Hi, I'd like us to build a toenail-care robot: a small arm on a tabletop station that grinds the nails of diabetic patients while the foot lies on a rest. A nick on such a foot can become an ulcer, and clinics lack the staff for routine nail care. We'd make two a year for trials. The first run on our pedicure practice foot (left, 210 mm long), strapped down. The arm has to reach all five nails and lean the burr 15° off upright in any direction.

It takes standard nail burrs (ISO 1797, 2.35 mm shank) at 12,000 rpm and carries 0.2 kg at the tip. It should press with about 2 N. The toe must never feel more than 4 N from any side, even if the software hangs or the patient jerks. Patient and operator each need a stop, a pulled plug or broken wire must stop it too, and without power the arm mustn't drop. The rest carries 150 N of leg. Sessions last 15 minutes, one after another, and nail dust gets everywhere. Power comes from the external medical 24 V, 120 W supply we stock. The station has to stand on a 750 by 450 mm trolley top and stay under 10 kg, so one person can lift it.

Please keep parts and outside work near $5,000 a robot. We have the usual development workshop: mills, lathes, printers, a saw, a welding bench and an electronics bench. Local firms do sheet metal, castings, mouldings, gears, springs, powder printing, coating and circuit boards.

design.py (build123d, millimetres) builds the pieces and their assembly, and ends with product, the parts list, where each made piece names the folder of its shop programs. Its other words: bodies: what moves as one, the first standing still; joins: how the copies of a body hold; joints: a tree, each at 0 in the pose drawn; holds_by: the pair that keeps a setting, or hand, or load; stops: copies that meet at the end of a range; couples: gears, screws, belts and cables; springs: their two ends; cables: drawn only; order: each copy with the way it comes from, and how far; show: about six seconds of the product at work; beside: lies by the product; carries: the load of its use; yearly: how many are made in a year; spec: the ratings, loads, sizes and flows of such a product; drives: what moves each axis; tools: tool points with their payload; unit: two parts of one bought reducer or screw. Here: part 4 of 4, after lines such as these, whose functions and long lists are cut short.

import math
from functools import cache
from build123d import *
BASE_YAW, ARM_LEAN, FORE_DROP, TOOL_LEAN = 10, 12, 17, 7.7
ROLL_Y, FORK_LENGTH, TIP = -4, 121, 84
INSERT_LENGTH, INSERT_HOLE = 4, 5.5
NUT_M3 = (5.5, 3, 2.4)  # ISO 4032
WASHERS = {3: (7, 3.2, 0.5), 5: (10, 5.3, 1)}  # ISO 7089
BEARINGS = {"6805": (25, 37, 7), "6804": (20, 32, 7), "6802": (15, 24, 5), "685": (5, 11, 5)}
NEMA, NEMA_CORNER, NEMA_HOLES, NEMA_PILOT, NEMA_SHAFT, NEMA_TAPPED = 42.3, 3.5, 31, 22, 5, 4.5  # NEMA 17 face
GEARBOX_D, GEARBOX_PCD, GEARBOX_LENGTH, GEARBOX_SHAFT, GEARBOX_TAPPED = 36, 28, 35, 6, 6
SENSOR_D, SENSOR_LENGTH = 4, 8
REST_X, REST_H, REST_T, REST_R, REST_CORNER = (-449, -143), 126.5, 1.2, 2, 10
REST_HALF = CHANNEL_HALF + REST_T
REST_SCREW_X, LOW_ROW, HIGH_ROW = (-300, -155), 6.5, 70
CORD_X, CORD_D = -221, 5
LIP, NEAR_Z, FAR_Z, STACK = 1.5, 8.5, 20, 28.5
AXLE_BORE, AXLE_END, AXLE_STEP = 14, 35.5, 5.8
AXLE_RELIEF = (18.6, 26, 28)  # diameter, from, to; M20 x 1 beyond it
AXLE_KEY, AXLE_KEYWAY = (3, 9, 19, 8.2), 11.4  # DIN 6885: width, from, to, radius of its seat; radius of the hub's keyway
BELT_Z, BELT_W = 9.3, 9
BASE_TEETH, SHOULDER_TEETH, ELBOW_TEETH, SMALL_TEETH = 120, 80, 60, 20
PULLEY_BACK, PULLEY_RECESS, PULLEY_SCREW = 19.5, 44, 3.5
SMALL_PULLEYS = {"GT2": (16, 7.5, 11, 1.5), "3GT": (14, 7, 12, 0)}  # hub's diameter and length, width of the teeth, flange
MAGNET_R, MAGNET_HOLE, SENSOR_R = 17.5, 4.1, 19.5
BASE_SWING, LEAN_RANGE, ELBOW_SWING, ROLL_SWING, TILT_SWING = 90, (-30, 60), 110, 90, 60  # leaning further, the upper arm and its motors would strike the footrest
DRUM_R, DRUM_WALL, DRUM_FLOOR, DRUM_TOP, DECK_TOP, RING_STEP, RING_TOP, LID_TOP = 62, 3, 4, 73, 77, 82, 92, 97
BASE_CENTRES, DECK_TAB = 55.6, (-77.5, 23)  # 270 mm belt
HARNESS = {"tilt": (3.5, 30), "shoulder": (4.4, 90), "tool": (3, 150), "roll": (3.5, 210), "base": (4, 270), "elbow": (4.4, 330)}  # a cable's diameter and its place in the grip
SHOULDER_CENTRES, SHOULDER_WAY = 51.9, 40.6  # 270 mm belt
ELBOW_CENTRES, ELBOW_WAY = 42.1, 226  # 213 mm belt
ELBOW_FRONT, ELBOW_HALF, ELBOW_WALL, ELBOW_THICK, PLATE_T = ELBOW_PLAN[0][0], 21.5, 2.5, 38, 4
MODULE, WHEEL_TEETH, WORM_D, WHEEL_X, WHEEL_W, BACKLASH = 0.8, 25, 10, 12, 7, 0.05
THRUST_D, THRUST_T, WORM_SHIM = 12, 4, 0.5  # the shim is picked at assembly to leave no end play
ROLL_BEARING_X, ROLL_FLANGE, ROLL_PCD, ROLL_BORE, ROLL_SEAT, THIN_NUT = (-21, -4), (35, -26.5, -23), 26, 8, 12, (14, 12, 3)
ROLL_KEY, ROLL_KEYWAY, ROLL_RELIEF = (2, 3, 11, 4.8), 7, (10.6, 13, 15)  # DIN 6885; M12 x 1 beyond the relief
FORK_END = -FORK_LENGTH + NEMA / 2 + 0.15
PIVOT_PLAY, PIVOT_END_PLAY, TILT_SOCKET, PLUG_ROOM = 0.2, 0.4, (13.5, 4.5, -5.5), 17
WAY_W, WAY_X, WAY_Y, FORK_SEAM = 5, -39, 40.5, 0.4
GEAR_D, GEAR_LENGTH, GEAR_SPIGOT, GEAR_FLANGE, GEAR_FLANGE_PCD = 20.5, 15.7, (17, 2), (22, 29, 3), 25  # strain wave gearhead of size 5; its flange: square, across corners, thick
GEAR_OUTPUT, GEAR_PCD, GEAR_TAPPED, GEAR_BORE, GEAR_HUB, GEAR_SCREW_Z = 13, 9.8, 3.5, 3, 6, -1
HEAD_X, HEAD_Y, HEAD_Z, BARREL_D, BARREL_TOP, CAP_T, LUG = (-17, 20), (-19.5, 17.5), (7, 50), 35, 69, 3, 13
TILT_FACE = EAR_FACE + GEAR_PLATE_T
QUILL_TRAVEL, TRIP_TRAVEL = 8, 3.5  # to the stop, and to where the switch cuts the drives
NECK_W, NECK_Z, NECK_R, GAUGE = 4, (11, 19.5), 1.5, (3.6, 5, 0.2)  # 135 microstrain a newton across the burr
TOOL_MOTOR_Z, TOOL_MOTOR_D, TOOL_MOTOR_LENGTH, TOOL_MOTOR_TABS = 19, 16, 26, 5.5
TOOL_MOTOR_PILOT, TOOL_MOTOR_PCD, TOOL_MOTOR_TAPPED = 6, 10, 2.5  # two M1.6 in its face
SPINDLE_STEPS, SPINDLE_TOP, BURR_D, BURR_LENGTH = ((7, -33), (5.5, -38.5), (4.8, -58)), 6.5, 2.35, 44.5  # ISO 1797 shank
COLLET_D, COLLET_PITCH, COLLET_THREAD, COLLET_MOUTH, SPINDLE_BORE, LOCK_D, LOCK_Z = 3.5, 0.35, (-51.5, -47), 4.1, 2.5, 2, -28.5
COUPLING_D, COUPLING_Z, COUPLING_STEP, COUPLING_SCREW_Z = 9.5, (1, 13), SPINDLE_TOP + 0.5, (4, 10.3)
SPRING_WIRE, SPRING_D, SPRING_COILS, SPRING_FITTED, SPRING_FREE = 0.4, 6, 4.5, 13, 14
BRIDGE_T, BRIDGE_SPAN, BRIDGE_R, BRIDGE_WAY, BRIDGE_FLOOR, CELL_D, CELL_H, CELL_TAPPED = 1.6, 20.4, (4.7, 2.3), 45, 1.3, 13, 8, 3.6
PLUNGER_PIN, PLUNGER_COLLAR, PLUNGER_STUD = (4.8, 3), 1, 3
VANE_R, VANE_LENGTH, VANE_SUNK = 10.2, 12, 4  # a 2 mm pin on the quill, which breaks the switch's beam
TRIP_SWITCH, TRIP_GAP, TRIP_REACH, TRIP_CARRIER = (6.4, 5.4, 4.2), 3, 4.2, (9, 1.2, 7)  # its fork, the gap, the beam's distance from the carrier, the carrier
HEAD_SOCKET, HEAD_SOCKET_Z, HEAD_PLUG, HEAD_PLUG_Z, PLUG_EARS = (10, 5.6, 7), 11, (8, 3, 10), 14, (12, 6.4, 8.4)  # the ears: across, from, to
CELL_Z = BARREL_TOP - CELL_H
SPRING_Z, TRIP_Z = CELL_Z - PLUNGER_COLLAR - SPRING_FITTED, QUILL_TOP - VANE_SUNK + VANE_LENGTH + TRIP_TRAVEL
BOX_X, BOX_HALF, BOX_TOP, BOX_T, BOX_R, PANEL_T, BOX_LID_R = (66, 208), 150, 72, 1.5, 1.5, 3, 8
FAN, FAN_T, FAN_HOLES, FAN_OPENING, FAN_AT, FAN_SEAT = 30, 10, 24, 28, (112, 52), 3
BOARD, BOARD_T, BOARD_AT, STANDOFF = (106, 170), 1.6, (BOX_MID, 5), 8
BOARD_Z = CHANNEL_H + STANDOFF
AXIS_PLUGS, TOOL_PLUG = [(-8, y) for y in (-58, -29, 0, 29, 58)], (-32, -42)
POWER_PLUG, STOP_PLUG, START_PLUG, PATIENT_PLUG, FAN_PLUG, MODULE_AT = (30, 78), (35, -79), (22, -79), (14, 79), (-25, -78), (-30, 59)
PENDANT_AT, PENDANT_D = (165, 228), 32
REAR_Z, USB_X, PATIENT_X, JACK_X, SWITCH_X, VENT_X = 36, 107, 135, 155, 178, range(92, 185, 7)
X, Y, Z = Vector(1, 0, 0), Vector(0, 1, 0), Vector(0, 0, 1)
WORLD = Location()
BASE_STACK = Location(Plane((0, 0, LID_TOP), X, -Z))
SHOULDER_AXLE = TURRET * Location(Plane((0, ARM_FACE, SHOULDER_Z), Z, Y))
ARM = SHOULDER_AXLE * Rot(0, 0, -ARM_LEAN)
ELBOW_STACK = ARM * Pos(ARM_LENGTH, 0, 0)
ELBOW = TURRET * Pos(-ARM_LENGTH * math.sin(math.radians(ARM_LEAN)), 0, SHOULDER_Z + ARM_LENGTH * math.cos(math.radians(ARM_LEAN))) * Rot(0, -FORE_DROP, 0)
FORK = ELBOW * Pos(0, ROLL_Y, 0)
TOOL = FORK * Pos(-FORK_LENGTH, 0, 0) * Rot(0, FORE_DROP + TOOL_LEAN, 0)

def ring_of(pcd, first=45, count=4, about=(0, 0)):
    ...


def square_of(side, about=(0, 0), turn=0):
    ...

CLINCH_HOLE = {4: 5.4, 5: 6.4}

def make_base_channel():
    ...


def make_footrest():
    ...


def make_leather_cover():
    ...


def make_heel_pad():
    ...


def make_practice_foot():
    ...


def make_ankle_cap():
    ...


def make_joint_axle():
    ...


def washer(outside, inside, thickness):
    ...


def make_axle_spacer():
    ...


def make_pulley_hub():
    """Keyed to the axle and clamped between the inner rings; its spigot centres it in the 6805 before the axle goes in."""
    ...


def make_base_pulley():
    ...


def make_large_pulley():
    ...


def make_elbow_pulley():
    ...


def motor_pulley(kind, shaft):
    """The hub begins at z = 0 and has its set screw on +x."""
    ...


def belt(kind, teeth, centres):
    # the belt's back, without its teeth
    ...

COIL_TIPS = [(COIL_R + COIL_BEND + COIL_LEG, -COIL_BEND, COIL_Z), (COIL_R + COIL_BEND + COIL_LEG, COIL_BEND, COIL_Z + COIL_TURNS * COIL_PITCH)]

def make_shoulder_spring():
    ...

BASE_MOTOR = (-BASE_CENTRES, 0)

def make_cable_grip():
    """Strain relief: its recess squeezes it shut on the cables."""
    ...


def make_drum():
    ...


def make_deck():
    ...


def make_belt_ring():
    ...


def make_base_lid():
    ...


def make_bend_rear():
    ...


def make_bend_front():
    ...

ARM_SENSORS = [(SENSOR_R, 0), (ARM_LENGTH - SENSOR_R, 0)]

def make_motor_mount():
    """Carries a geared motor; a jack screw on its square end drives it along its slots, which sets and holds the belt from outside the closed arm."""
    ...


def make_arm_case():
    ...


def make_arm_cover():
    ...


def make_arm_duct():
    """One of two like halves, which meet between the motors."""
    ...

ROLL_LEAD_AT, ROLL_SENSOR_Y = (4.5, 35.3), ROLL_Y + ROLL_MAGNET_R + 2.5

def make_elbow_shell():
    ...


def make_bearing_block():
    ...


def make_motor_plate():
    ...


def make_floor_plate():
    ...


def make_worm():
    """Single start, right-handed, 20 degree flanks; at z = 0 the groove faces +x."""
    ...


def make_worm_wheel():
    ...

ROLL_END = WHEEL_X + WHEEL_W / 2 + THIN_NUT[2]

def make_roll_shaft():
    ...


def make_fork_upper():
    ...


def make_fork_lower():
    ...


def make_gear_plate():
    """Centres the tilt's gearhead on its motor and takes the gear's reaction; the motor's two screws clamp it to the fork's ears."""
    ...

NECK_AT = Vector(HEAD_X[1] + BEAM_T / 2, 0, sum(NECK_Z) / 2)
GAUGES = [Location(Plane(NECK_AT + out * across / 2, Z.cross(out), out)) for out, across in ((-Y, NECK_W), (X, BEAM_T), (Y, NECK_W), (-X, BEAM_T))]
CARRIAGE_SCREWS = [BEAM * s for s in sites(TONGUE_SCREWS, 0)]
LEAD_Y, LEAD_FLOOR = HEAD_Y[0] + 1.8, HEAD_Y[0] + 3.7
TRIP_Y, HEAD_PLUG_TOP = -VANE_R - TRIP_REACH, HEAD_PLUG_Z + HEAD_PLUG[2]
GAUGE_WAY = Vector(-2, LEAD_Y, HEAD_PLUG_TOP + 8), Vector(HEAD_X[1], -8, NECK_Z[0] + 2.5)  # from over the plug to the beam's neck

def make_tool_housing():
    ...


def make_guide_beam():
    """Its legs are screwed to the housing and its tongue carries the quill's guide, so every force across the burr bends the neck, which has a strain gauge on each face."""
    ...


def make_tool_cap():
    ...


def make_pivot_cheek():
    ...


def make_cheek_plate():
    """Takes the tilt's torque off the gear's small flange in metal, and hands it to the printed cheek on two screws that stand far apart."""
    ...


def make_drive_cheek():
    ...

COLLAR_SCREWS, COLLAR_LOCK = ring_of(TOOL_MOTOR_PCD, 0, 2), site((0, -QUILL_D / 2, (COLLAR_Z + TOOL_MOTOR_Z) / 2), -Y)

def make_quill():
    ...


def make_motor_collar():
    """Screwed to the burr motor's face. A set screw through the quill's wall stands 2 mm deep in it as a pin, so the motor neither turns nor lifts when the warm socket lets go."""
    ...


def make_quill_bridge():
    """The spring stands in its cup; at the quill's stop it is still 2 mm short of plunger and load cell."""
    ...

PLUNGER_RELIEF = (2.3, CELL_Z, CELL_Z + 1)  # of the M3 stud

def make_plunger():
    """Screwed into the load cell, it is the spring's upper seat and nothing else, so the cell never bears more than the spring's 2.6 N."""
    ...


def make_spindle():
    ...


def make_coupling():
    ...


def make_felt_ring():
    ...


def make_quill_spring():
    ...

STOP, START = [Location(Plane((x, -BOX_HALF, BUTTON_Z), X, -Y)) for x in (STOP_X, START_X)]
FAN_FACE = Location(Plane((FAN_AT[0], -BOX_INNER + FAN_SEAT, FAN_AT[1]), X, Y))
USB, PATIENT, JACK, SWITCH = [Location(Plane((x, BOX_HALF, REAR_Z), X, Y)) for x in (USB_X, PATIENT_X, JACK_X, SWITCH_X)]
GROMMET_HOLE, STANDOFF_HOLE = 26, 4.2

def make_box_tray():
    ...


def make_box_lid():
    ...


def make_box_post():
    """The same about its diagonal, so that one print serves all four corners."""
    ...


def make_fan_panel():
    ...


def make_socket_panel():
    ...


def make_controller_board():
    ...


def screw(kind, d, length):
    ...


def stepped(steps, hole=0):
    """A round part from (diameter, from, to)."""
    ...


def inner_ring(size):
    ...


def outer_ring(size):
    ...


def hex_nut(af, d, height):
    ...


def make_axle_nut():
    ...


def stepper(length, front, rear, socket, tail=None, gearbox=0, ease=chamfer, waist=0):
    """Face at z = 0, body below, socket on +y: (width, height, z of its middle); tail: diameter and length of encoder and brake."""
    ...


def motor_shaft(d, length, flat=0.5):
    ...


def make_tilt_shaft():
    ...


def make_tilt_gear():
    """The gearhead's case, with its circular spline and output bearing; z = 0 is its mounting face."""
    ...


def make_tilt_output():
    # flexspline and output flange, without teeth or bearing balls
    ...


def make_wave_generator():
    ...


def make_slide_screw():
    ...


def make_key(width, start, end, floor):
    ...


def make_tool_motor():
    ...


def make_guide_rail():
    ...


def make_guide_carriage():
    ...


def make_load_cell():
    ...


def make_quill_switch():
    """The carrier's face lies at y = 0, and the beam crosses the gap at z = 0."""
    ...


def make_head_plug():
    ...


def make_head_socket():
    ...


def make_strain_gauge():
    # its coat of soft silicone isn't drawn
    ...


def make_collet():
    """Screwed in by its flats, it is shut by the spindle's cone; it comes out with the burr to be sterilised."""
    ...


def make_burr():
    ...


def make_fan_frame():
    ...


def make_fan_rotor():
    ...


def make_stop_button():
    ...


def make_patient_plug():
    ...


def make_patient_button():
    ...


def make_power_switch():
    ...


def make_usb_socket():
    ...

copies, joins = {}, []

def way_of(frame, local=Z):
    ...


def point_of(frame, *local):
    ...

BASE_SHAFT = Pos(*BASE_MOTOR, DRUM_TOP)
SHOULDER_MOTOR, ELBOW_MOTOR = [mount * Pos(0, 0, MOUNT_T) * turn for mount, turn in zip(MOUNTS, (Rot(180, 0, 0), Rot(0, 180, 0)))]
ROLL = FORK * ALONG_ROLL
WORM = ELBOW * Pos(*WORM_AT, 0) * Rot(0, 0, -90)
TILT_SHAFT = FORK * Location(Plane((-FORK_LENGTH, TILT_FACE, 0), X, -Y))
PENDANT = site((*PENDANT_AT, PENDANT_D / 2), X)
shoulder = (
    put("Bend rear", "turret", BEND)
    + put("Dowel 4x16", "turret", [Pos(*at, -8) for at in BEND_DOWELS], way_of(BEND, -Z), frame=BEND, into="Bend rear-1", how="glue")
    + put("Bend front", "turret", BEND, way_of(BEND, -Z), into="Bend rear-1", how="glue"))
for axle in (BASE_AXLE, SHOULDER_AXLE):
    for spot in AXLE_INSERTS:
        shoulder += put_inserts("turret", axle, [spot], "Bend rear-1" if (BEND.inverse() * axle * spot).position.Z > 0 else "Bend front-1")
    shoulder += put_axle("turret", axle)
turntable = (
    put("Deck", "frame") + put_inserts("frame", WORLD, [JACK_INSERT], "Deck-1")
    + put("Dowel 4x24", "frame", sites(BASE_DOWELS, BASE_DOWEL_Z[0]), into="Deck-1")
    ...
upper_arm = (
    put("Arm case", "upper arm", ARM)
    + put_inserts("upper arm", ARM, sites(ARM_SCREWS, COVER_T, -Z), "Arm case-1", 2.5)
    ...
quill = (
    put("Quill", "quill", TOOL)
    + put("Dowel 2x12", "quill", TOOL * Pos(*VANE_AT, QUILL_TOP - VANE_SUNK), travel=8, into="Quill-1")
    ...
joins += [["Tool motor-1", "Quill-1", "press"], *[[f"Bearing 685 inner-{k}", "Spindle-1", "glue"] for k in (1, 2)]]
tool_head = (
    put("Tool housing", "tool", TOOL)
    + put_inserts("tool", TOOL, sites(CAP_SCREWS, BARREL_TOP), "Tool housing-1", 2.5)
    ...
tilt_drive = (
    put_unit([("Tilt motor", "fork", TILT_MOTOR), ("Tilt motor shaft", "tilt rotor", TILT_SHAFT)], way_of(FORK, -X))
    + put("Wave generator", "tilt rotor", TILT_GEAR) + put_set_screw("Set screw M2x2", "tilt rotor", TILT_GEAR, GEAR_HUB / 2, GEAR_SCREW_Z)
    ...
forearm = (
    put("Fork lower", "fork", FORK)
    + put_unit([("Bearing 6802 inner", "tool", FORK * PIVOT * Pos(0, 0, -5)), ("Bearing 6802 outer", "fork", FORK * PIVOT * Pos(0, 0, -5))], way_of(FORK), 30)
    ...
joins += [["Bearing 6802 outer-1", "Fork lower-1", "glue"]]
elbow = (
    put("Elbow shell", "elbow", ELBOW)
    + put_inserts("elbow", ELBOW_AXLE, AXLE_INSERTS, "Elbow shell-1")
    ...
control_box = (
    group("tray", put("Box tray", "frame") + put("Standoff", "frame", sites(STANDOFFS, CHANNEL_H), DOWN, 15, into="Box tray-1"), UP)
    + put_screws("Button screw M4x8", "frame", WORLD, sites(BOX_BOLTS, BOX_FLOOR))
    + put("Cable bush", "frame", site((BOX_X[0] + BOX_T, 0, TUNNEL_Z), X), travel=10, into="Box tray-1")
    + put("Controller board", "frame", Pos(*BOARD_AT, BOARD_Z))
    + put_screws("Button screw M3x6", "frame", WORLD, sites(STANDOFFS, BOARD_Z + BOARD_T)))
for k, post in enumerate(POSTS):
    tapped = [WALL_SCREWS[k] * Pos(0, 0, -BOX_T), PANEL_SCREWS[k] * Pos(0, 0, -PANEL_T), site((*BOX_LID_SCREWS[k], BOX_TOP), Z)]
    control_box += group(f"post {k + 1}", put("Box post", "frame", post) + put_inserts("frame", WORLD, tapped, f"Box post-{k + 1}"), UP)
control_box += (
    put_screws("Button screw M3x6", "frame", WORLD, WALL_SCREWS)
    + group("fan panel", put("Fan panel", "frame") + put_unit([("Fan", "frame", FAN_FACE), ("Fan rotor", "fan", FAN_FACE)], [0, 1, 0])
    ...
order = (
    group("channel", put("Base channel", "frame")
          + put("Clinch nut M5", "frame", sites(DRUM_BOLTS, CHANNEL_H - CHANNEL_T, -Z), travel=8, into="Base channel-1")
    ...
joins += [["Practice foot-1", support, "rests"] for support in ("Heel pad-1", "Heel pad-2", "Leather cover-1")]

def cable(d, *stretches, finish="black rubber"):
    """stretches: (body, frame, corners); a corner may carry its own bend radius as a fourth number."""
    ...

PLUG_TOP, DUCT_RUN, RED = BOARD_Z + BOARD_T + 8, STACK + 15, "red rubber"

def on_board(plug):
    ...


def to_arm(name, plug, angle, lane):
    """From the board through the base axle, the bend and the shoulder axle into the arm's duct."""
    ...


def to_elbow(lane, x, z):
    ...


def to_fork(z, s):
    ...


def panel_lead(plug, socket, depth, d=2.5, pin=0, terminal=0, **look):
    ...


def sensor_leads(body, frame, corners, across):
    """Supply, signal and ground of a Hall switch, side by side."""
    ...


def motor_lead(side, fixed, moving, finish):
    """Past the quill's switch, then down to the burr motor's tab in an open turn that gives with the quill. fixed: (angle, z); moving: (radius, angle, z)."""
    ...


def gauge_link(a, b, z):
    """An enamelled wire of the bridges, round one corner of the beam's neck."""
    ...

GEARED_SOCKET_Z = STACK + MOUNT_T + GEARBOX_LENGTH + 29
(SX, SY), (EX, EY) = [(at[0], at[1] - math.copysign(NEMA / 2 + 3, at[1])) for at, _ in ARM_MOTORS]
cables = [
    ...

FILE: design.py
    cable(HARNESS["tilt"][0], *to_arm("tilt", AXIS_PLUGS[4], 162, 0.3), *to_elbow(0.3, -1.5, -1.9), *to_fork(-1.9, 1), ("fork", FORK, [(FORK_END + PLUG_ROOM - 1, WAY_Y, 0), (FORK_END + 5.4, TILT_FACE - TILT_SOCKET[2], 0)])),
    cable(HARNESS["tool"][0], *to_arm("tool", TOOL_PLUG, 18, 3.5), *to_elbow(3.5, -1.5, 1.9), *to_fork(1.9, -1), ("fork", FORK, [(-FORK_LENGTH, -WAY_Y, 0, 9.2)]),
          ("tool", TOOL, [(0, LEAD_Y, 0, 9.2), (0, LEAD_Y, HEAD_SOCKET_Z)])),
    cable(1.2, ("tool", TOOL, [(0, LEAD_Y - 0.8, HEAD_PLUG_TOP), (0, LEAD_Y - 0.8, BARREL_TOP - 1.2), (0, -CELL_D / 2, BARREL_TOP - 1.2)])),
    motor_lead(1, [(305, 65.5), (350, 61)], [(8.5, 10, 56), (6.5, 330, 53)], RED),
    motor_lead(-1, [(235, 66), (190, 64.5), (140, 61)], [(8.5, 95, 56), (6.5, 120, 53)], "black rubber"),
    *sensor_leads("tool", TOOL, [(0, TRIP_Y - TRIP_CARRIER[1], TRIP_Z + 2), (0, LEAD_Y + 0.8, TRIP_Z - 3), (0, LEAD_Y + 0.8, HEAD_PLUG_TOP)], X * 1.2),
    cable(1.2, ("tool", TOOL, [(GAUGE_WAY[0].X, LEAD_Y, HEAD_PLUG_TOP), *map(tuple, GAUGE_WAY), (NECK_AT.X, -5, NECK_Z[0] + 2.5), (NECK_AT.X, -NECK_W / 2 - GAUGE[2], NECK_Z[0] + 2.5)])),
    *[gauge_link(a, b, z) for a, b in zip(GAUGES, GAUGES[1:]) for z in (-1.5, 0, 1.5)],
    *sensor_leads("frame", WORLD, [(SENSOR_R, 0, LID_TOP - STACK), (SENSOR_R, 0, 56), (10, 12, 50), (-20, 4, 41), (BASE_MOTOR[0] + NEMA / 2 + 5.5, 4, 41)], Y),
    *[lead for at, (x, y) in zip(ARM_SENSORS, ((SX - 4, SY), (EX - 4, EY)))
      for lead in sensor_leads("upper arm", ARM, [(*at, STACK), (*at, STACK + 10), (x, y / 2, STACK + 14), (x, y / 2, STACK + 30), (x, y, GEARED_SOCKET_Z)], Y)],
    *sensor_leads("elbow", ELBOW, [(ELBOW_FRONT + SENSOR_LENGTH, ROLL_SENSOR_Y, 0), (-6, ROLL_SENSOR_Y, 0), (ROLL_LEAD_AT[0] - 1.8, 33.6, 12), (ROLL_LEAD_AT[0] - 1.8, 33.6, ELBOW_HALF + PLATE_T + 14.5)], (X - Y) / 1.4),
    panel_lead(PATIENT_PLUG, PATIENT, 13), panel_lead(STOP_PLUG, STOP, 41), panel_lead(START_PLUG, START, 18),
    cable(3.5, ("frame", PATIENT, [(0, 0, 34)]), ("frame", WORLD, [(PATIENT_X, PENDANT_AT[1], REAR_Z)]), ("frame", PENDANT, [(0, 0, -12), (0, 0, 0)])),
    *[panel_lead(FAN_PLUG, FAN_FACE * Rot(180, 0, 0), FAN_T, 1.2, side, side, finish=colour) for side, colour in ((-1.25, RED), (1.25, "black rubber"))],
    cable(2, ("frame", JACK, [(2.5, 0, -13), (2.5, 0, -27)]), ("frame", SWITCH, [(-3, 0, -27), (-3, 0, -17.1)]), finish=RED),
    panel_lead(POWER_PLUG, SWITCH, 17.1, 2, 2, 3, finish=RED), panel_lead(POWER_PLUG, JACK, 13, 2, -2, -2.5),
    cable(3.5, ("frame", USB, [(0, 0, -16), (0, 0, -30)]), ("frame", Pos(*on_board(MODULE_AT), BOARD_Z + BOARD_T + 4), [(0, 45, 0), (0, 27, 0)])),
    # The elastic cord that holds the foot down is knotted inside the footrest's walls; the knots aren't drawn
    cable(CORD_D, ("frame", Pos(CORD_X, 0, 0), [(0, -REST_HALF + 4, HIGH_ROW, 1), (0, -REST_HALF - 4.3, HIGH_ROW, 4), (1, -REST_HALF - 4.3, REST_H + 3, 5), (20, -44, REST_H + 28.8, 12), (21, -6, REST_H + 29.9, 60),
                                                (20, 34, REST_H + 23.1, 30), (1, REST_HALF + 4.3, REST_H + 3, 5), (0, REST_HALF + 4.3, HIGH_ROW, 4), (0, REST_HALF - 4, HIGH_ROW, 1)]), finish="#9aa57c rubber"),
]


def at_each(piece, shape):
    return [spot * shape for kind, _, spot in copies.values() if kind == piece]


if __name__ == "__main__":
    assembly = Compound(children=[
        *at_each("Base channel", make_base_channel()),  # Base channel
        *at_each("Footrest", make_footrest()),  # Footrest
        *at_each("Leather cover", make_leather_cover()),  # Leather cover
        *at_each("Heel pad", make_heel_pad()),  # Heel pad
        *at_each("Practice foot", make_practice_foot()),  # Practice foot
        *at_each("Ankle cap", make_ankle_cap()),  # Ankle cap
        *at_each("Drum", make_drum()),  # Drum
        *at_each("Cable grip", make_cable_grip()),  # Cable grip
        *at_each("Deck", make_deck()),  # Deck
        *at_each("Belt ring", make_belt_ring()),  # Belt ring
        *at_each("Base lid", make_base_lid()),  # Base lid
        *at_each("Bend rear", make_bend_rear()),  # Bend rear
        *at_each("Bend front", make_bend_front()),  # Bend front
        *at_each("Joint axle", make_joint_axle()),  # Joint axle
        *at_each("Axle spacer", make_axle_spacer()),  # Axle spacer
        *at_each("Pulley hub", make_pulley_hub()),  # Pulley hub
        *at_each("Base pulley", make_base_pulley()),  # Base pulley
        *at_each("Axle nut", make_axle_nut()),  # Axle nut
        *at_each("Large pulley", make_large_pulley()),  # Large pulley
        *at_each("Elbow pulley", make_elbow_pulley()),  # Elbow pulley
        *at_each("Shoulder spring", make_shoulder_spring()),  # Shoulder spring
        *at_each("Arm case", make_arm_case()),  # Arm case
        *at_each("Arm cover", make_arm_cover()),  # Arm cover
        *at_each("Motor mount", make_motor_mount()),  # Motor mount
        *at_each("Arm duct", make_arm_duct()),  # Arm duct
        *at_each("Elbow shell", make_elbow_shell()),  # Elbow shell
        *at_each("Bearing block", make_bearing_block()),  # Bearing block
        *at_each("Motor plate", make_motor_plate()),  # Motor plate
        *at_each("Floor plate", make_floor_plate()),  # Floor plate
        *at_each("Worm", make_worm()),  # Worm
        *at_each("Worm wheel", make_worm_wheel()),  # Worm wheel
        *at_each("Roll shaft", make_roll_shaft()),  # Roll shaft
        *at_each("Fork upper", make_fork_upper()),  # Fork upper
        *at_each("Fork lower", make_fork_lower()),  # Fork lower
        *at_each("Tool housing", make_tool_housing()),  # Tool housing
        *at_each("Tool cap", make_tool_cap()),  # Tool cap
        *at_each("Pivot cheek", make_pivot_cheek()),  # Pivot cheek
        *at_each("Drive cheek", make_drive_cheek()),  # Drive cheek
        *at_each("Cheek plate", make_cheek_plate()),  # Cheek plate
        *at_each("Gear plate", make_gear_plate()),  # Gear plate
        *at_each("Guide beam", make_guide_beam()),  # Guide beam
        *at_each("Motor collar", make_motor_collar()),  # Motor collar
        *at_each("Quill", make_quill()),  # Quill
        *at_each("Quill bridge", make_quill_bridge()),  # Quill bridge
        *at_each("Plunger", make_plunger()),  # Plunger
        *at_each("Spindle", make_spindle()),  # Spindle
        *at_each("Coupling", make_coupling()),  # Coupling
        *at_each("Felt ring", make_felt_ring()),  # Felt ring
        *at_each("Quill spring", make_quill_spring()),  # Quill spring
        *at_each("Tool motor", make_tool_motor()),  # Tool motor
        *at_each("Guide rail", make_guide_rail()),  # Guide rail
        *at_each("Guide carriage", make_guide_carriage()),  # Guide carriage
        *at_each("Collet", make_collet()),  # Collet
        *at_each("Burr", make_burr()),  # Burr
        *at_each("Box tray", make_box_tray()),  # Box tray
        *at_each("Box lid", make_box_lid()),  # Box lid
        *at_each("Box post", make_box_post()),  # Box post
        *at_each("Fan panel", make_fan_panel()),  # Fan panel
        *at_each("Socket panel", make_socket_panel()),  # Socket panel
        *at_each("Controller board", make_controller_board()),  # Controller board
        *at_each("Fan rotor", make_fan_rotor()),  # Fan rotor
        *at_each("Stop button", make_stop_button()),  # Stop button
        *at_each("Start button", stepped([(12, -14, 0), (7, -18, -14), (14, 0, 1.5), (9, 1.5, 3.5)])),  # Start button
        *at_each("Patient plug", make_patient_plug()),  # Patient plug
        *at_each("Patient button", make_patient_button()),  # Patient button
        *at_each("Power switch", make_power_switch()),  # Power switch
        *at_each("USB socket", make_usb_socket()),  # USB socket
        *at_each("Fan", make_fan_frame()),  # Fan
        *at_each("Base motor", stepper(38, 8, 9, (16, 7, -33), tail=(33, 8))),  # Base motor
        *at_each("Base motor shaft", motor_shaft(NEMA_SHAFT, 22)),  # Base motor shaft
        *at_each("Geared motor", stepper(38, 8, 9, (22, 8, -GEARBOX_LENGTH - 33), tail=(30, 27), gearbox=GEARBOX_LENGTH)),  # Geared motor
        *at_each("Geared motor shaft", motor_shaft(GEARBOX_SHAFT, 24)),  # Geared motor shaft
        *at_each("Roll motor", stepper(25, 7, 11, (14, 7, -18), waist=0.2)),  # Roll motor
        *at_each("Roll motor shaft", motor_shaft(NEMA_SHAFT, 17)),  # Roll motor shaft
        *at_each("Tilt motor", stepper(23, 9, 10, TILT_SOCKET, tail=(33, 4), ease=fillet, waist=0.4)),  # Tilt motor
        *at_each("Tilt motor shaft", make_tilt_shaft()),  # Tilt motor shaft
        *at_each("Tilt gear", make_tilt_gear()),  # Tilt gear
        *at_each("Tilt gear output", make_tilt_output()),  # Tilt gear output
        *at_each("Wave generator", make_wave_generator()),  # Wave generator
        *at_each("Tool motor shaft", stepped([(2, COUPLING_STEP + 1 - TOOL_MOTOR_Z, 9.9)])),  # Tool motor shaft
        *at_each("Base motor pulley", motor_pulley("GT2", NEMA_SHAFT)),  # Base motor pulley
        *at_each("Shoulder motor pulley", motor_pulley("3GT", GEARBOX_SHAFT)),  # Shoulder motor pulley
        *at_each("Elbow motor pulley", motor_pulley("3GT", GEARBOX_SHAFT)),  # Elbow motor pulley
        *at_each("Base belt", belt("GT2", BASE_TEETH, BASE_CENTRES)),  # Base belt
        *at_each("Shoulder belt", belt("3GT", SHOULDER_TEETH, SHOULDER_CENTRES)),  # Shoulder belt
        *at_each("Elbow belt", belt("3GT", ELBOW_TEETH, ELBOW_CENTRES)),  # Elbow belt
        *at_each("Bearing 6805 inner", inner_ring("6805")),  # Bearing 6805 inner
        *at_each("Bearing 6805 outer", outer_ring("6805")),  # Bearing 6805 outer
        *at_each("Bearing 6804 inner", inner_ring("6804")),  # Bearing 6804 inner
        *at_each("Bearing 6804 outer", outer_ring("6804")),  # Bearing 6804 outer
        *at_each("Bearing 6802 inner", inner_ring("6802")),  # Bearing 6802 inner
        *at_each("Bearing 6802 outer", outer_ring("6802")),  # Bearing 6802 outer
        *at_each("Bearing 685 inner", inner_ring("685")),  # Bearing 685 inner
        *at_each("Bearing 685 outer", outer_ring("685")),  # Bearing 685 outer
        *at_each("Thrust bearing lower", stepped([(THRUST_D - 0.2, 0, THRUST_T - 1.3)], NEMA_SHAFT)),  # Thrust bearing lower
        *at_each("Thrust bearing upper", stepped([(THRUST_D, THRUST_T - 1.2, THRUST_T)], NEMA_SHAFT + 0.2)),  # Thrust bearing upper
        *at_each("Worm shim", washer(10, NEMA_SHAFT, WORM_SHIM)),  # Worm shim
        *at_each("Hall switch", stepped([(SENSOR_D, 0, SENSOR_LENGTH)])),  # Hall switch
        *at_each("Magnet", stepped([(4, 0, 2)])),  # Magnet
        *at_each("Load cell", make_load_cell()),  # Load cell
        *at_each("Quill switch", make_quill_switch()),  # Quill switch
        *at_each("Head plug", make_head_plug()),  # Head plug
        *at_each("Head socket", make_head_socket()),  # Head socket
        *at_each("Strain gauge", make_strain_gauge()),  # Strain gauge
        *at_each("Axle key", make_key(*AXLE_KEY)),  # Axle key
        *at_each("Wheel key", make_key(*ROLL_KEY)),  # Wheel key
        *at_each("Stop button nut", hex_nut(27, 22, 5)),  # Stop button nut
        *at_each("Jack", stepped([(6.5, -13, -8), (8, -8, 0), (10, 0, 2)], 5.6)),  # Jack
        *at_each("Button socket", stepped([(6.5, -13, -8), (8, -8, 0), (10, 0, 2), (8, 2, 9)], 5)),  # Button socket
        *at_each("Jack nut", hex_nut(13, 8, 4)),  # Jack nut
        *at_each("USB nut", hex_nut(18, 12, 6)),  # USB nut
        *at_each("Cable bush", stepped([(GROMMET_HOLE, -BOX_T, 0), (29, 0, 1.5)], 21)),  # Cable bush
        *at_each("Standoff", washer(STANDOFF_HOLE, 3, STANDOFF)),  # Standoff
        *at_each("Thin nut M12", hex_nut(*THIN_NUT)),  # Thin nut M12
        *at_each("Nut M3", hex_nut(*NUT_M3)),  # Nut M3
        *at_each("Washer M3", washer(*WASHERS[3])),  # Washer M3
        *at_each("Washer M5", washer(*WASHERS[5])),  # Washer M5
        *at_each("Clinch nut M4", stepped([(CLINCH_HOLE[4], -0.9, 0), (7.9, 0, 2)], 4)),  # Clinch nut M4
        *at_each("Clinch nut M5", stepped([(CLINCH_HOLE[5], -0.9, 0), (8.7, 0, 2)], 5)),  # Clinch nut M5
        *at_each("Insert M2.5", stepped([(3.5, -INSERT_LENGTH, 0)], 2.5)),  # Insert M2.5
        *at_each("Insert M3", stepped([(4, -INSERT_LENGTH, 0)], 3)),  # Insert M3
        *at_each("Dowel 2x6", stepped([(2, 0, 6)])),  # Dowel 2x6
        *at_each("Dowel 2x12", stepped([(2, 0, VANE_LENGTH)])),  # Dowel 2x12
        *at_each("Dowel 3x8", stepped([(3, 0, 8)])),  # Dowel 3x8
        *at_each("Dowel 3x10", stepped([(3, 0, 10)])),  # Dowel 3x10
        *at_each("Dowel 4x16", stepped([(4, 0, 16)])),  # Dowel 4x16
        *at_each("Dowel 4x24", stepped([(4, 0, 24)])),  # Dowel 4x24
        *at_each("Fan screw", screw("TAPPING", 2.9, 16)),  # Fan screw
        *at_each("Slide screw", make_slide_screw()),  # Slide screw
        *at_each("Button screw M2.5x8", screw("ISO7380", 2.5, 8)),  # Button screw M2.5x8
        *at_each("Button screw M3x6", screw("ISO7380", 3, 6)),  # Button screw M3x6
        *at_each("Button screw M4x8", screw("ISO7380", 4, 8)),  # Button screw M4x8
        *at_each("Cap screw M2.5x8", screw("ISO4762", 2.5, 8)),  # Cap screw M2.5x8
        *at_each("Cap screw M3x10", screw("ISO4762", 3, 10)),  # Cap screw M3x10
        *at_each("Cap screw M1.6x4", screw("ISO4762", 1.6, 4)),  # Cap screw M1.6x4
        *at_each("Cap screw M2.5x4", screw("ISO4762", 2.5, 4)),  # Cap screw M2.5x4
        *at_each("Cap screw M2x6", screw("ISO4762", 2, 6)),  # Cap screw M2x6
        *at_each("Cap screw M3x25", screw("ISO4762", 3, 25)),  # Cap screw M3x25
        *at_each("Cap screw M3x8", screw("ISO4762", 3, 8)),  # Cap screw M3x8
        *at_each("Cap screw M4x6", screw("ISO4762", 4, 6)),  # Cap screw M4x6
        *at_each("Cap screw M5x10", screw("ISO4762", 5, 10)),  # Cap screw M5x10
        *at_each("Pan screw M3x6", screw("ISO7045", 3, 6)),  # Pan screw M3x6
        *at_each("Pan screw M3x8", screw("ISO7045", 3, 8)),  # Pan screw M3x8
        *at_each("Set screw M2x2", screw("ISO4026", 2, 2)),  # Set screw M2x2
        *at_each("Set screw M2x3", screw("ISO4026", 2, 3)),  # Set screw M2x3
        *at_each("Set screw M2x6", screw("ISO4026", 2, 6)),  # Set screw M2x6
        *at_each("Set screw M3x12", screw("ISO4026", 3, 12)),  # Set screw M3x12
        *at_each("Set screw M3x4", screw("ISO4026", 3, 4)),  # Set screw M3x4
        *at_each("Sunk screw M3x10", screw("ISO10642", 3, 10)),  # Sunk screw M3x10
        *at_each("Sunk screw M3x16", screw("ISO10642", 3, 16)),  # Sunk screw M3x16
        *at_each("Sunk screw M2x6", screw("ISO10642", 2, 6)),  # Sunk screw M2x6
        *at_each("Sunk screw M3x6", screw("ISO10642", 3, 6)),  # Sunk screw M3x6
        *at_each("Sunk screw M3x8", screw("ISO10642", 3, 8)),  # Sunk screw M3x8
    ])


# ---------------------------------------------------------------- product
def made(name, material, finish, **more):
    return name, {"folder": name.lower().replace(" ", "_"), "material": material, "finish": finish, **more}


def bought(name, what, finish=None, **more):
    return name, {"bought": what, **({"finish": finish} if finish else {}), **more}


def thread(d, pitch, start, end, male=False):
    return {"male": male, "d": d, "pitch": pitch, "from": [round(v, 3) for v in start], "to": [round(v, 3) for v in end]}


def motor(name, what, grams, finish, holes_at, depth=NEMA_TAPPED, shaft=5):
    tapped = [thread(3, 0.5, (*at, 0), (*at, -depth)) for at in holes_at]
    return [bought(name, what, finish, material="steel", grams=grams - shaft, threads=tapped), bought(name + " shaft", what, "steel", material="steel", grams=shaft)]


def small_pulley(name, kind, shaft, finish):
    tapped = thread(3, 0.5, (SMALL_PULLEYS[kind][0] / 2, 0, PULLEY_SCREW), (shaft / 2, 0, PULLEY_SCREW))
    return bought(name, f"{kind} pulley {SMALL_TEETH} teeth, bore {shaft}", finish, material="aluminium", grams=7, threads=[tapped])


def hinge(name, on, moves, frame, axis=Z, span=None):
    return {"name": name, "type": "hinge", "on": on, "moves": moves, "at": point_of(frame), "axis": way_of(frame, axis), **({"range": span} if span else {})}


BLACK, DARK, ANODISED = "#1d1d1f plastic", "#1b1b1d paint", "#1c1c1e anodised"
BLACK_PRINTS = ["Drum", "Belt ring", "Base lid", "Bend rear", "Bend front", "Arm cover", "Arm duct", "Elbow shell", "Bearing block",
                "Tool housing", "Tool cap", "Pivot cheek", "Quill bridge", "Box post", "Fan panel", "Socket panel"]
SCREW_KINDS = {"Cap screw": "ISO4762", "Button screw": "ISO7380", "Sunk screw": "ISO10642", "Pan screw": "ISO7045", "Set screw": "ISO4026"}
TILT_REDUCER = "strain wave gearbox size 5, 100:1, flange output on its own bearing, 0.94 N m average, 1.4 N m peak"
TOOL_UNIT = "coreless DC motor 16 x 26, 24 V 6 W, 12000 rpm, with suppression capacitor"
PATIENT_UNIT = "hand-held stop button, latching, normally closed, 24 V 1 A, with 2 m lead and screw-locked M8 plug"
BEND_ANGLE, TILT_ANGLE = 90 + FORE_DROP - ARM_LEAN, FORE_DROP + TOOL_LEAN

product = {
    "name": "Toenail-care robot for diabetic feet",
    "yearly": 2,
    "pieces": dict([
        *[made(name, "PETG", BLACK) for name in BLACK_PRINTS],
        *[made(name, "ASA", BLACK) for name in ("Deck", "Fork upper", "Fork lower", "Drive cheek")],  # they bear the heat of the base and tilt motors
        *[made(name, "PA12", BLACK) for name in ("Arm case", "Base pulley", "Large pulley", "Elbow pulley")],
        *[made(name, "PETG", "#dcdad6 plastic") for name in ("Motor plate", "Floor plate")],
        *[made(name, "galvanised steel DX51D", "zinc steel") for name in ("Base channel", "Footrest", "Box lid")],
        made("Box tray", "aluminium 5052-H32", DARK),
        made("Motor mount", "aluminium 5052-H32", "aluminium"),
        made("Cable grip", "rubber EPDM", "black rubber"),
        made("Leather cover", "leather", "#4b332d leather"),
        made("Heel pad", "foam", "black foam"),
        made("Felt ring", "felt", "grey felt"),
        made("Joint axle", "aluminium 6061-T6", ANODISED, threads=[thread(20, 1, (0, 0, AXLE_END), (0, 0, AXLE_RELIEF[2]), True)]),
        made("Axle spacer", "aluminium 6061-T6", "aluminium"),
        made("Pulley hub", "aluminium 6061-T6", "aluminium"),
        made("Roll shaft", "aluminium 6061-T6", ANODISED, threads=[thread(12, 1, (0, 0, ROLL_END), (0, 0, ROLL_RELIEF[2]), True)]),
        made("Worm", "steel C45", "steel"),
        made("Worm wheel", "phosphor bronze", "bronze"),
        made("Shoulder spring", "spring steel", "steel", flexible=True),
        made("Quill", "acetal (POM)", "#8e9095 plastic"),
        *[made(name, "aluminium 6061-T6", ANODISED) for name in ("Cheek plate", "Guide beam")],
        *[made(name, "aluminium 6061-T6", "aluminium") for name in ("Gear plate", "Motor collar")],

        made("Plunger", "stainless steel 303", "stainless steel", threads=[thread(3, 0.5, (0, 0, CELL_Z + PLUNGER_STUD), (0, 0, PLUNGER_RELIEF[2]), True)]),
        made("Spindle", "stainless steel 303", "stainless steel", threads=[thread(COLLET_D, COLLET_PITCH, (0, 0, COLLET_THREAD[0]), (0, 0, COLLET_THREAD[1] + 1))]),
        made("Coupling", "brass C360", "brass"),
        made("Quill spring", "stainless steel 304", "stainless steel"),
        made("Controller board", "FR4", "green"),
        *motor("Base motor", "NEMA 17 stepper motor 42 x 38, 0.45 N m, 1.5 A, with magnetic encoder", 300, DARK, square_of(NEMA_HOLES)),
        *motor("Geared motor", "NEMA 17 stepper motor 42 x 38, 0.4 N m, 1.5 A, with 13.73:1 planetary gearbox, magnetic encoder and spring-applied brake 0.15 N m, 24 V 5 W", 650, DARK, ring_of(GEARBOX_PCD), GEARBOX_TAPPED),
        *motor("Roll motor", "NEMA 17 stepper motor 42 x 25, 0.16 N m, 1 A", 170, DARK, square_of(NEMA_HOLES)),
        *motor("Tilt motor", "NEMA 17 stepper motor 42 x 23, 0.17 N m, 1 A, with 3 mm shaft end and multi-turn absolute encoder", 170, "aluminium", square_of(NEMA_HOLES), shaft=2.5),
        bought("Tilt gear", TILT_REDUCER, "steel", material="steel", grams=17),
        bought("Tilt gear output", TILT_REDUCER, "steel", material="steel", grams=6, threads=[thread(2, 0.4, (*at, GEAR_LENGTH), (*at, GEAR_LENGTH - GEAR_TAPPED)) for at in ring_of(GEAR_PCD, 90, 3)]),
        bought("Wave generator", TILT_REDUCER, "steel", material="steel", grams=2, threads=[thread(2, 0.4, (GEAR_HUB / 2, 0, GEAR_SCREW_Z), (GEAR_BORE / 2, 0, GEAR_SCREW_Z))]),
        bought("Tool motor", TOOL_UNIT, "steel", material="steel", grams=25.5, threads=[thread(1.6, 0.35, (*at, 0), (*at, TOOL_MOTOR_TAPPED)) for at in COLLAR_SCREWS]),
        bought("Tool motor shaft", TOOL_UNIT, "steel", material="steel", grams=0.5),
        small_pulley("Base motor pulley", "GT2", NEMA_SHAFT, "aluminium"),
        small_pulley("Shoulder motor pulley", "3GT", GEARBOX_SHAFT, "#5fb878 paint"),
        small_pulley("Elbow motor pulley", "3GT", GEARBOX_SHAFT, "aluminium"),
        *[bought(f"{name} belt", f"timing belt {size} x {BELT_W}", "black rubber", material="rubber", grams=5) for name, size in (("Base", "GT2 270"), ("Shoulder", "3GT 270"), ("Elbow", "3GT 213"))],
        *[bought(name, f"parallel key DIN 6885 A {w} x {w} x {end - start}", "steel", material="steel", grams=round(w * w * (end - start) * 0.0075, 1)) for name, (w, start, end, _) in (("Axle key", AXLE_KEY), ("Wheel key", ROLL_KEY))],
        bought("Guide rail", "linear ball guide MGN7, rail 40", "stainless steel", material="stainless steel", grams=9),
        bought("Guide carriage", "linear ball guide MGN7H, preloaded carriage", "stainless steel", material="stainless steel", grams=15,
               threads=[thread(2, 0.4, s.position, s.position - X * 2.5) for s in CARRIAGE_SCREWS]),
        *[bought(f"Bearing {size} {ring}", f"BEARING {size}") for size in BEARINGS for ring in ("inner", "outer")],  # ordered sealed, against nail dust
        *[bought(f"Thrust bearing {ring}", "thrust ball bearing F5-12M, 5 x 12 x 4", "steel", material="steel", grams=1) for ring in ("lower", "upper")],
        bought("Worm shim", f"shim ring DIN 988 5 x 10 x {WORM_SHIM}", "steel", material="steel", grams=0.2),
        bought("Axle nut", "shaft nut KM4 M20x1", "steel", material="steel", grams=19, threads=[thread(20, 1, (0, 0, 0), (0, 0, 6))]),
        bought("Hall switch", "Hall switch 4 x 8, 3.3 V", "black plastic", material="plastic", grams=1),
        bought("Magnet", "MAGNET 4x2"),
        bought("Quill switch", "slotted light switch on a 9 x 7 carrier, gap 3, beam 0.4, 3.3 V, high while lit", "black plastic", material="plastic", grams=0.4),
        bought("Strain gauge", "foil strain gauge 5 x 3.6, two grids of 1000 ohm, for aluminium", "#b9772c plastic", material="plastic", grams=0.01),
        bought("Head plug", "blind-mate plug, 2 x 6 ways of 1.27 mm, 1 A", "white plastic", material="plastic", grams=0.4),
        bought("Head socket", "blind-mate socket with floating contacts, 2 x 6 ways of 1.27 mm, 1 A", "white plastic", material="plastic", grams=0.5),
        bought("Load cell", f"tension and compression load cell {CELL_D} x {CELL_H}, M3, 10 N", "stainless steel", material="stainless steel", grams=6,
               threads=[thread(3, 0.5, (0, 0, 0), (0, 0, CELL_TAPPED)), thread(3, 0.5, (0, 0, CELL_H), (0, 0, CELL_H - CELL_TAPPED))]),
        bought("Slide screw", "shoulder screw M3 x 4, shoulder 4 x 2.5, slotted head 7", "blackened steel", material="steel", grams=0.9, threads=[thread(3, 0.5, (0, 0, 0), (0, 0, -4), True)]),
        bought("Collet", f"handpiece collet for {BURR_D} shanks, M{COLLET_D}x{COLLET_PITCH}", "stainless steel", material="stainless steel", grams=1.3, flexible=True,
               threads=[thread(COLLET_D, COLLET_PITCH, (0, 0, COLLET_THREAD[1]), (0, 0, COLLET_THREAD[0]), True)]),
        bought("Burr", f"nail burr ISO 1797, {BURR_D} x {BURR_LENGTH}", "stainless steel", material="stainless steel", grams=1.5),
        *[bought(name, "fan with brushless motor 30 x 30 x 10, 24 V 1 W", "black plastic", material="plastic", grams=4) for name in ("Fan", "Fan rotor")],
        bought("Fan screw", "TAPPING 2.9x16", "blackened steel"),
        bought("Stop button", "emergency stop button 22 mm, latching, normally closed, 24 V 3 A", "red plastic", material="plastic", grams=30, threads=[thread(22, 1.5, (0, 0, 0), (0, 0, -34), True)]),
        bought("Stop button nut", "panel nut M22x1.5", "black plastic", material="plastic", grams=2, threads=[thread(22, 1.5, (0, 0, 0), (0, 0, 5))]),
        bought("Power switch", "SWITCH rocker"),
        bought("Jack", "JACK 5.5x2.1"),
        bought("Start button", "push button 12 mm, momentary, normally open, 24 V 1 A", "green plastic", material="plastic", grams=5, threads=[thread(12, 1, (0, 0, 0), (0, 0, -14), True)]),
        bought("Button socket", "M8 panel socket, 3 pins, 24 V 3 A", "steel", material="brass", grams=4, threads=[thread(8, 1, (0, 0, 0), (0, 0, -8), True), thread(8, 1, (0, 0, 9), (0, 0, 2), True)]),
        bought("Patient plug", PATIENT_UNIT, "black plastic", material="plastic", grams=8, threads=[thread(8, 1, (0, 0, 2), (0, 0, 9.5))]),
        bought("Patient button", PATIENT_UNIT, "red plastic", material="plastic", grams=70),
        bought("Nut M3", "ISO4032 M3"),
        bought("Jack nut", "ISO4035 M8x1"),
        bought("USB socket", "USB-C panel socket M12, with lead", "black plastic", material="plastic", grams=6, threads=[thread(12, 1, (0, 0, 0), (0, 0, -16), True)]),
        bought("USB nut", "ISO4035 M12x1"),
        bought("Cable bush", "cable bush 26 x 21", "black plastic", material="PA6", grams=1),
        bought("Standoff", f"STANDOFF M3x{STANDOFF}"),
        bought("Thin nut M12", "panel nut M12x1, 14 x 3", "steel", material="steel", grams=1.4, threads=[thread(12, 1, (0, 0, 0), (0, 0, THIN_NUT[2]))]),
        *[bought(f"Washer M{d}", f"ISO7089 M{d}", "blackened steel") for d in WASHERS],
        *[bought(f"Clinch nut M{d}", f"CLINCH M{d}") for d in CLINCH_HOLE],
        *[bought(f"Insert M{d}", f"INSERT M{d}x{INSERT_LENGTH}") for d in (2.5, 3)],
        *[bought(f"Dowel {size}", f"ISO2338 {size}") for size in ("2x6", "2x12", "3x8", "3x10", "4x16", "4x24")],
        *[bought(piece, f"{kind} {piece.split()[-1]}", "steel" if word == "Pan screw" else "blackened steel") for piece, _, _ in copies.values() for word, kind in SCREW_KINDS.items() if piece.startswith(word)],
        bought("Practice foot", "pedicure practice foot, left", "#f0a898 plastic", material="PVC", grams=170, prop=True),
        bought("Ankle cap", "pedicure practice foot, left", "#f2a070 plastic", material="PVC", grams=12, prop=True),
    ]),
    "bodies": {body: [name for name, (_, b, _) in copies.items() if b == body] for body in
               ("frame", "turret", "upper arm", "elbow", "fork", "tool", "quill", "spindle", "base rotor", "shoulder rotor", "elbow rotor", "worm", "tilt rotor", "fan")},
    "joins": joins,
    "joints": [
        hinge("base", "frame", "turret", BASE_STACK, -Z, [-BASE_SWING - BASE_YAW, BASE_SWING - BASE_YAW]),
        hinge("shoulder", "turret", "upper arm", ARM, -Z, [lean - ARM_LEAN for lean in LEAN_RANGE]),  # over the foot the controller stops it sooner
        hinge("elbow", "upper arm", "elbow", ELBOW_STACK, -Z, [-ELBOW_SWING - BEND_ANGLE, ELBOW_SWING - BEND_ANGLE]),
        hinge("roll", "elbow", "fork", ROLL, Z, [-ROLL_SWING, ROLL_SWING]),
        hinge("tilt", "fork", "tool", TOOL, Y, [-TILT_SWING - TILT_ANGLE, TILT_SWING - TILT_ANGLE]),
        {"name": "quill", "type": "slide", "on": "tool", "moves": "quill", "at": point_of(TOOL), "axis": way_of(TOOL), "range": [0, QUILL_TRAVEL], "holds_by": "load"},
        hinge("burr", "quill", "spindle", TOOL),
        hinge("base rotor", "frame", "base rotor", BASE_SHAFT),
        hinge("shoulder rotor", "upper arm", "shoulder rotor", SHOULDER_MOTOR),
        hinge("elbow rotor", "upper arm", "elbow rotor", ELBOW_MOTOR),
        hinge("worm", "elbow", "worm", WORM),
        hinge("tilt rotor", "fork", "tilt rotor", TILT_SHAFT, -Z),
        hinge("fan", "frame", "fan", FAN_FACE),
    ],
    "stops": [{"joint": "quill", "at": 0, "between": ["Quill-1", "Tool housing-1"]}, {"joint": "quill", "at": QUILL_TRAVEL, "between": ["Quill-1", "Tool cap-1"]}],
    "couples": [
        {"follows": "base rotor", "drive": "base", "between": ["Base motor pulley-1", "Base pulley-1"], "belt": "Base belt-1"},
        {"follows": "shoulder rotor", "drive": "shoulder", "between": ["Shoulder motor pulley-1", "Large pulley-1"], "belt": "Shoulder belt-1"},
        {"follows": "elbow rotor", "drive": "elbow", "between": ["Elbow motor pulley-1", "Elbow pulley-1"], "belt": "Elbow belt-1"},
        {"follows": "worm", "drive": "roll", "ratio": -WHEEL_TEETH, "between": ["Worm-1", "Worm wheel-1"]},
        {"follows": "tilt rotor", "drive": "tilt", "ratio": -100, "between": ["Wave generator-1", "Tilt gear output-1"], "unit": True},
    ],
    "drives": [  # from each motor's torque at its driver's current, which keeps the 3GT belts under 160 N
        {"joint": "base", "by": ["Base motor-1", "Base motor shaft-1"], "rated": 0.8, "peak": 0.9, "speed": 45},
        {"joint": "shoulder", "by": ["Geared motor-1", "Geared motor shaft-1"], "rated": 4.5, "peak": 6, "speed": 30, "brake": True},
        {"joint": "elbow", "by": ["Geared motor-2", "Geared motor shaft-2"], "rated": 2.5, "peak": 3.8, "speed": 45, "brake": True},
        {"joint": "roll", "by": ["Roll motor-1", "Roll motor shaft-1"], "rated": 0.9, "peak": 1.1, "speed": 60},
        {"joint": "tilt", "by": ["Tilt motor-1", "Tilt motor shaft-1"], "rated": 0.9, "peak": 1.3, "speed": 60},
        {"joint": "burr", "by": ["Tool motor-1", "Tool motor shaft-1"], "rated": 0.005, "peak": 0.012, "speed": 72000},
        {"joint": "fan", "by": ["Fan-1", "Fan rotor-1"], "rated": 0.0005, "peak": 0.001, "speed": 42000},
    ],
    "tools": [{"on": "Burr-1", "at": point_of(TOOL, 0, 0, -TIP), "payload_kg": 0.2}],
    "springs": [
        {"copy": "Shoulder spring-1", "from": ["turret", point_of(SHOULDER_AXLE, *COIL_TIPS[1])], "to": ["upper arm", point_of(SHOULDER_AXLE, *COIL_TIPS[0])]},
        {"copy": "Quill spring-1", "from": ["quill", point_of(TOOL, 0, 0, SPRING_Z)], "to": ["tool", point_of(TOOL, 0, 0, SPRING_Z + SPRING_FITTED)]},
    ],
    "cables": cables,
    "beside": ["Patient button-1"],
    "order": order,
    "carries": [{"on": ["Footrest-1"], "newtons": 150}],
    "show": [
        {"move": {"shoulder": -20, "elbow": -10, "tilt": -25}, "seconds": 1},
        {"move": {"base": 45, "roll": 60}, "seconds": 1.2},
        {"move": {"base": -15, "roll": -40}, "seconds": 1.6},
        {"move": {"base": 0, "roll": 0}, "seconds": 0.7},
        {"move": {"shoulder": 0, "elbow": 0, "tilt": 0, "burr": 1440}, "seconds": 1},
        {"move": {"base": -3, "burr": 2880}, "seconds": 0.6},
        {"move": {"base": 0, "burr": 4320}, "seconds": 0.6},
    ],
    "spec": {"grams": 8000, "volts": 24, "watts": 120},
}
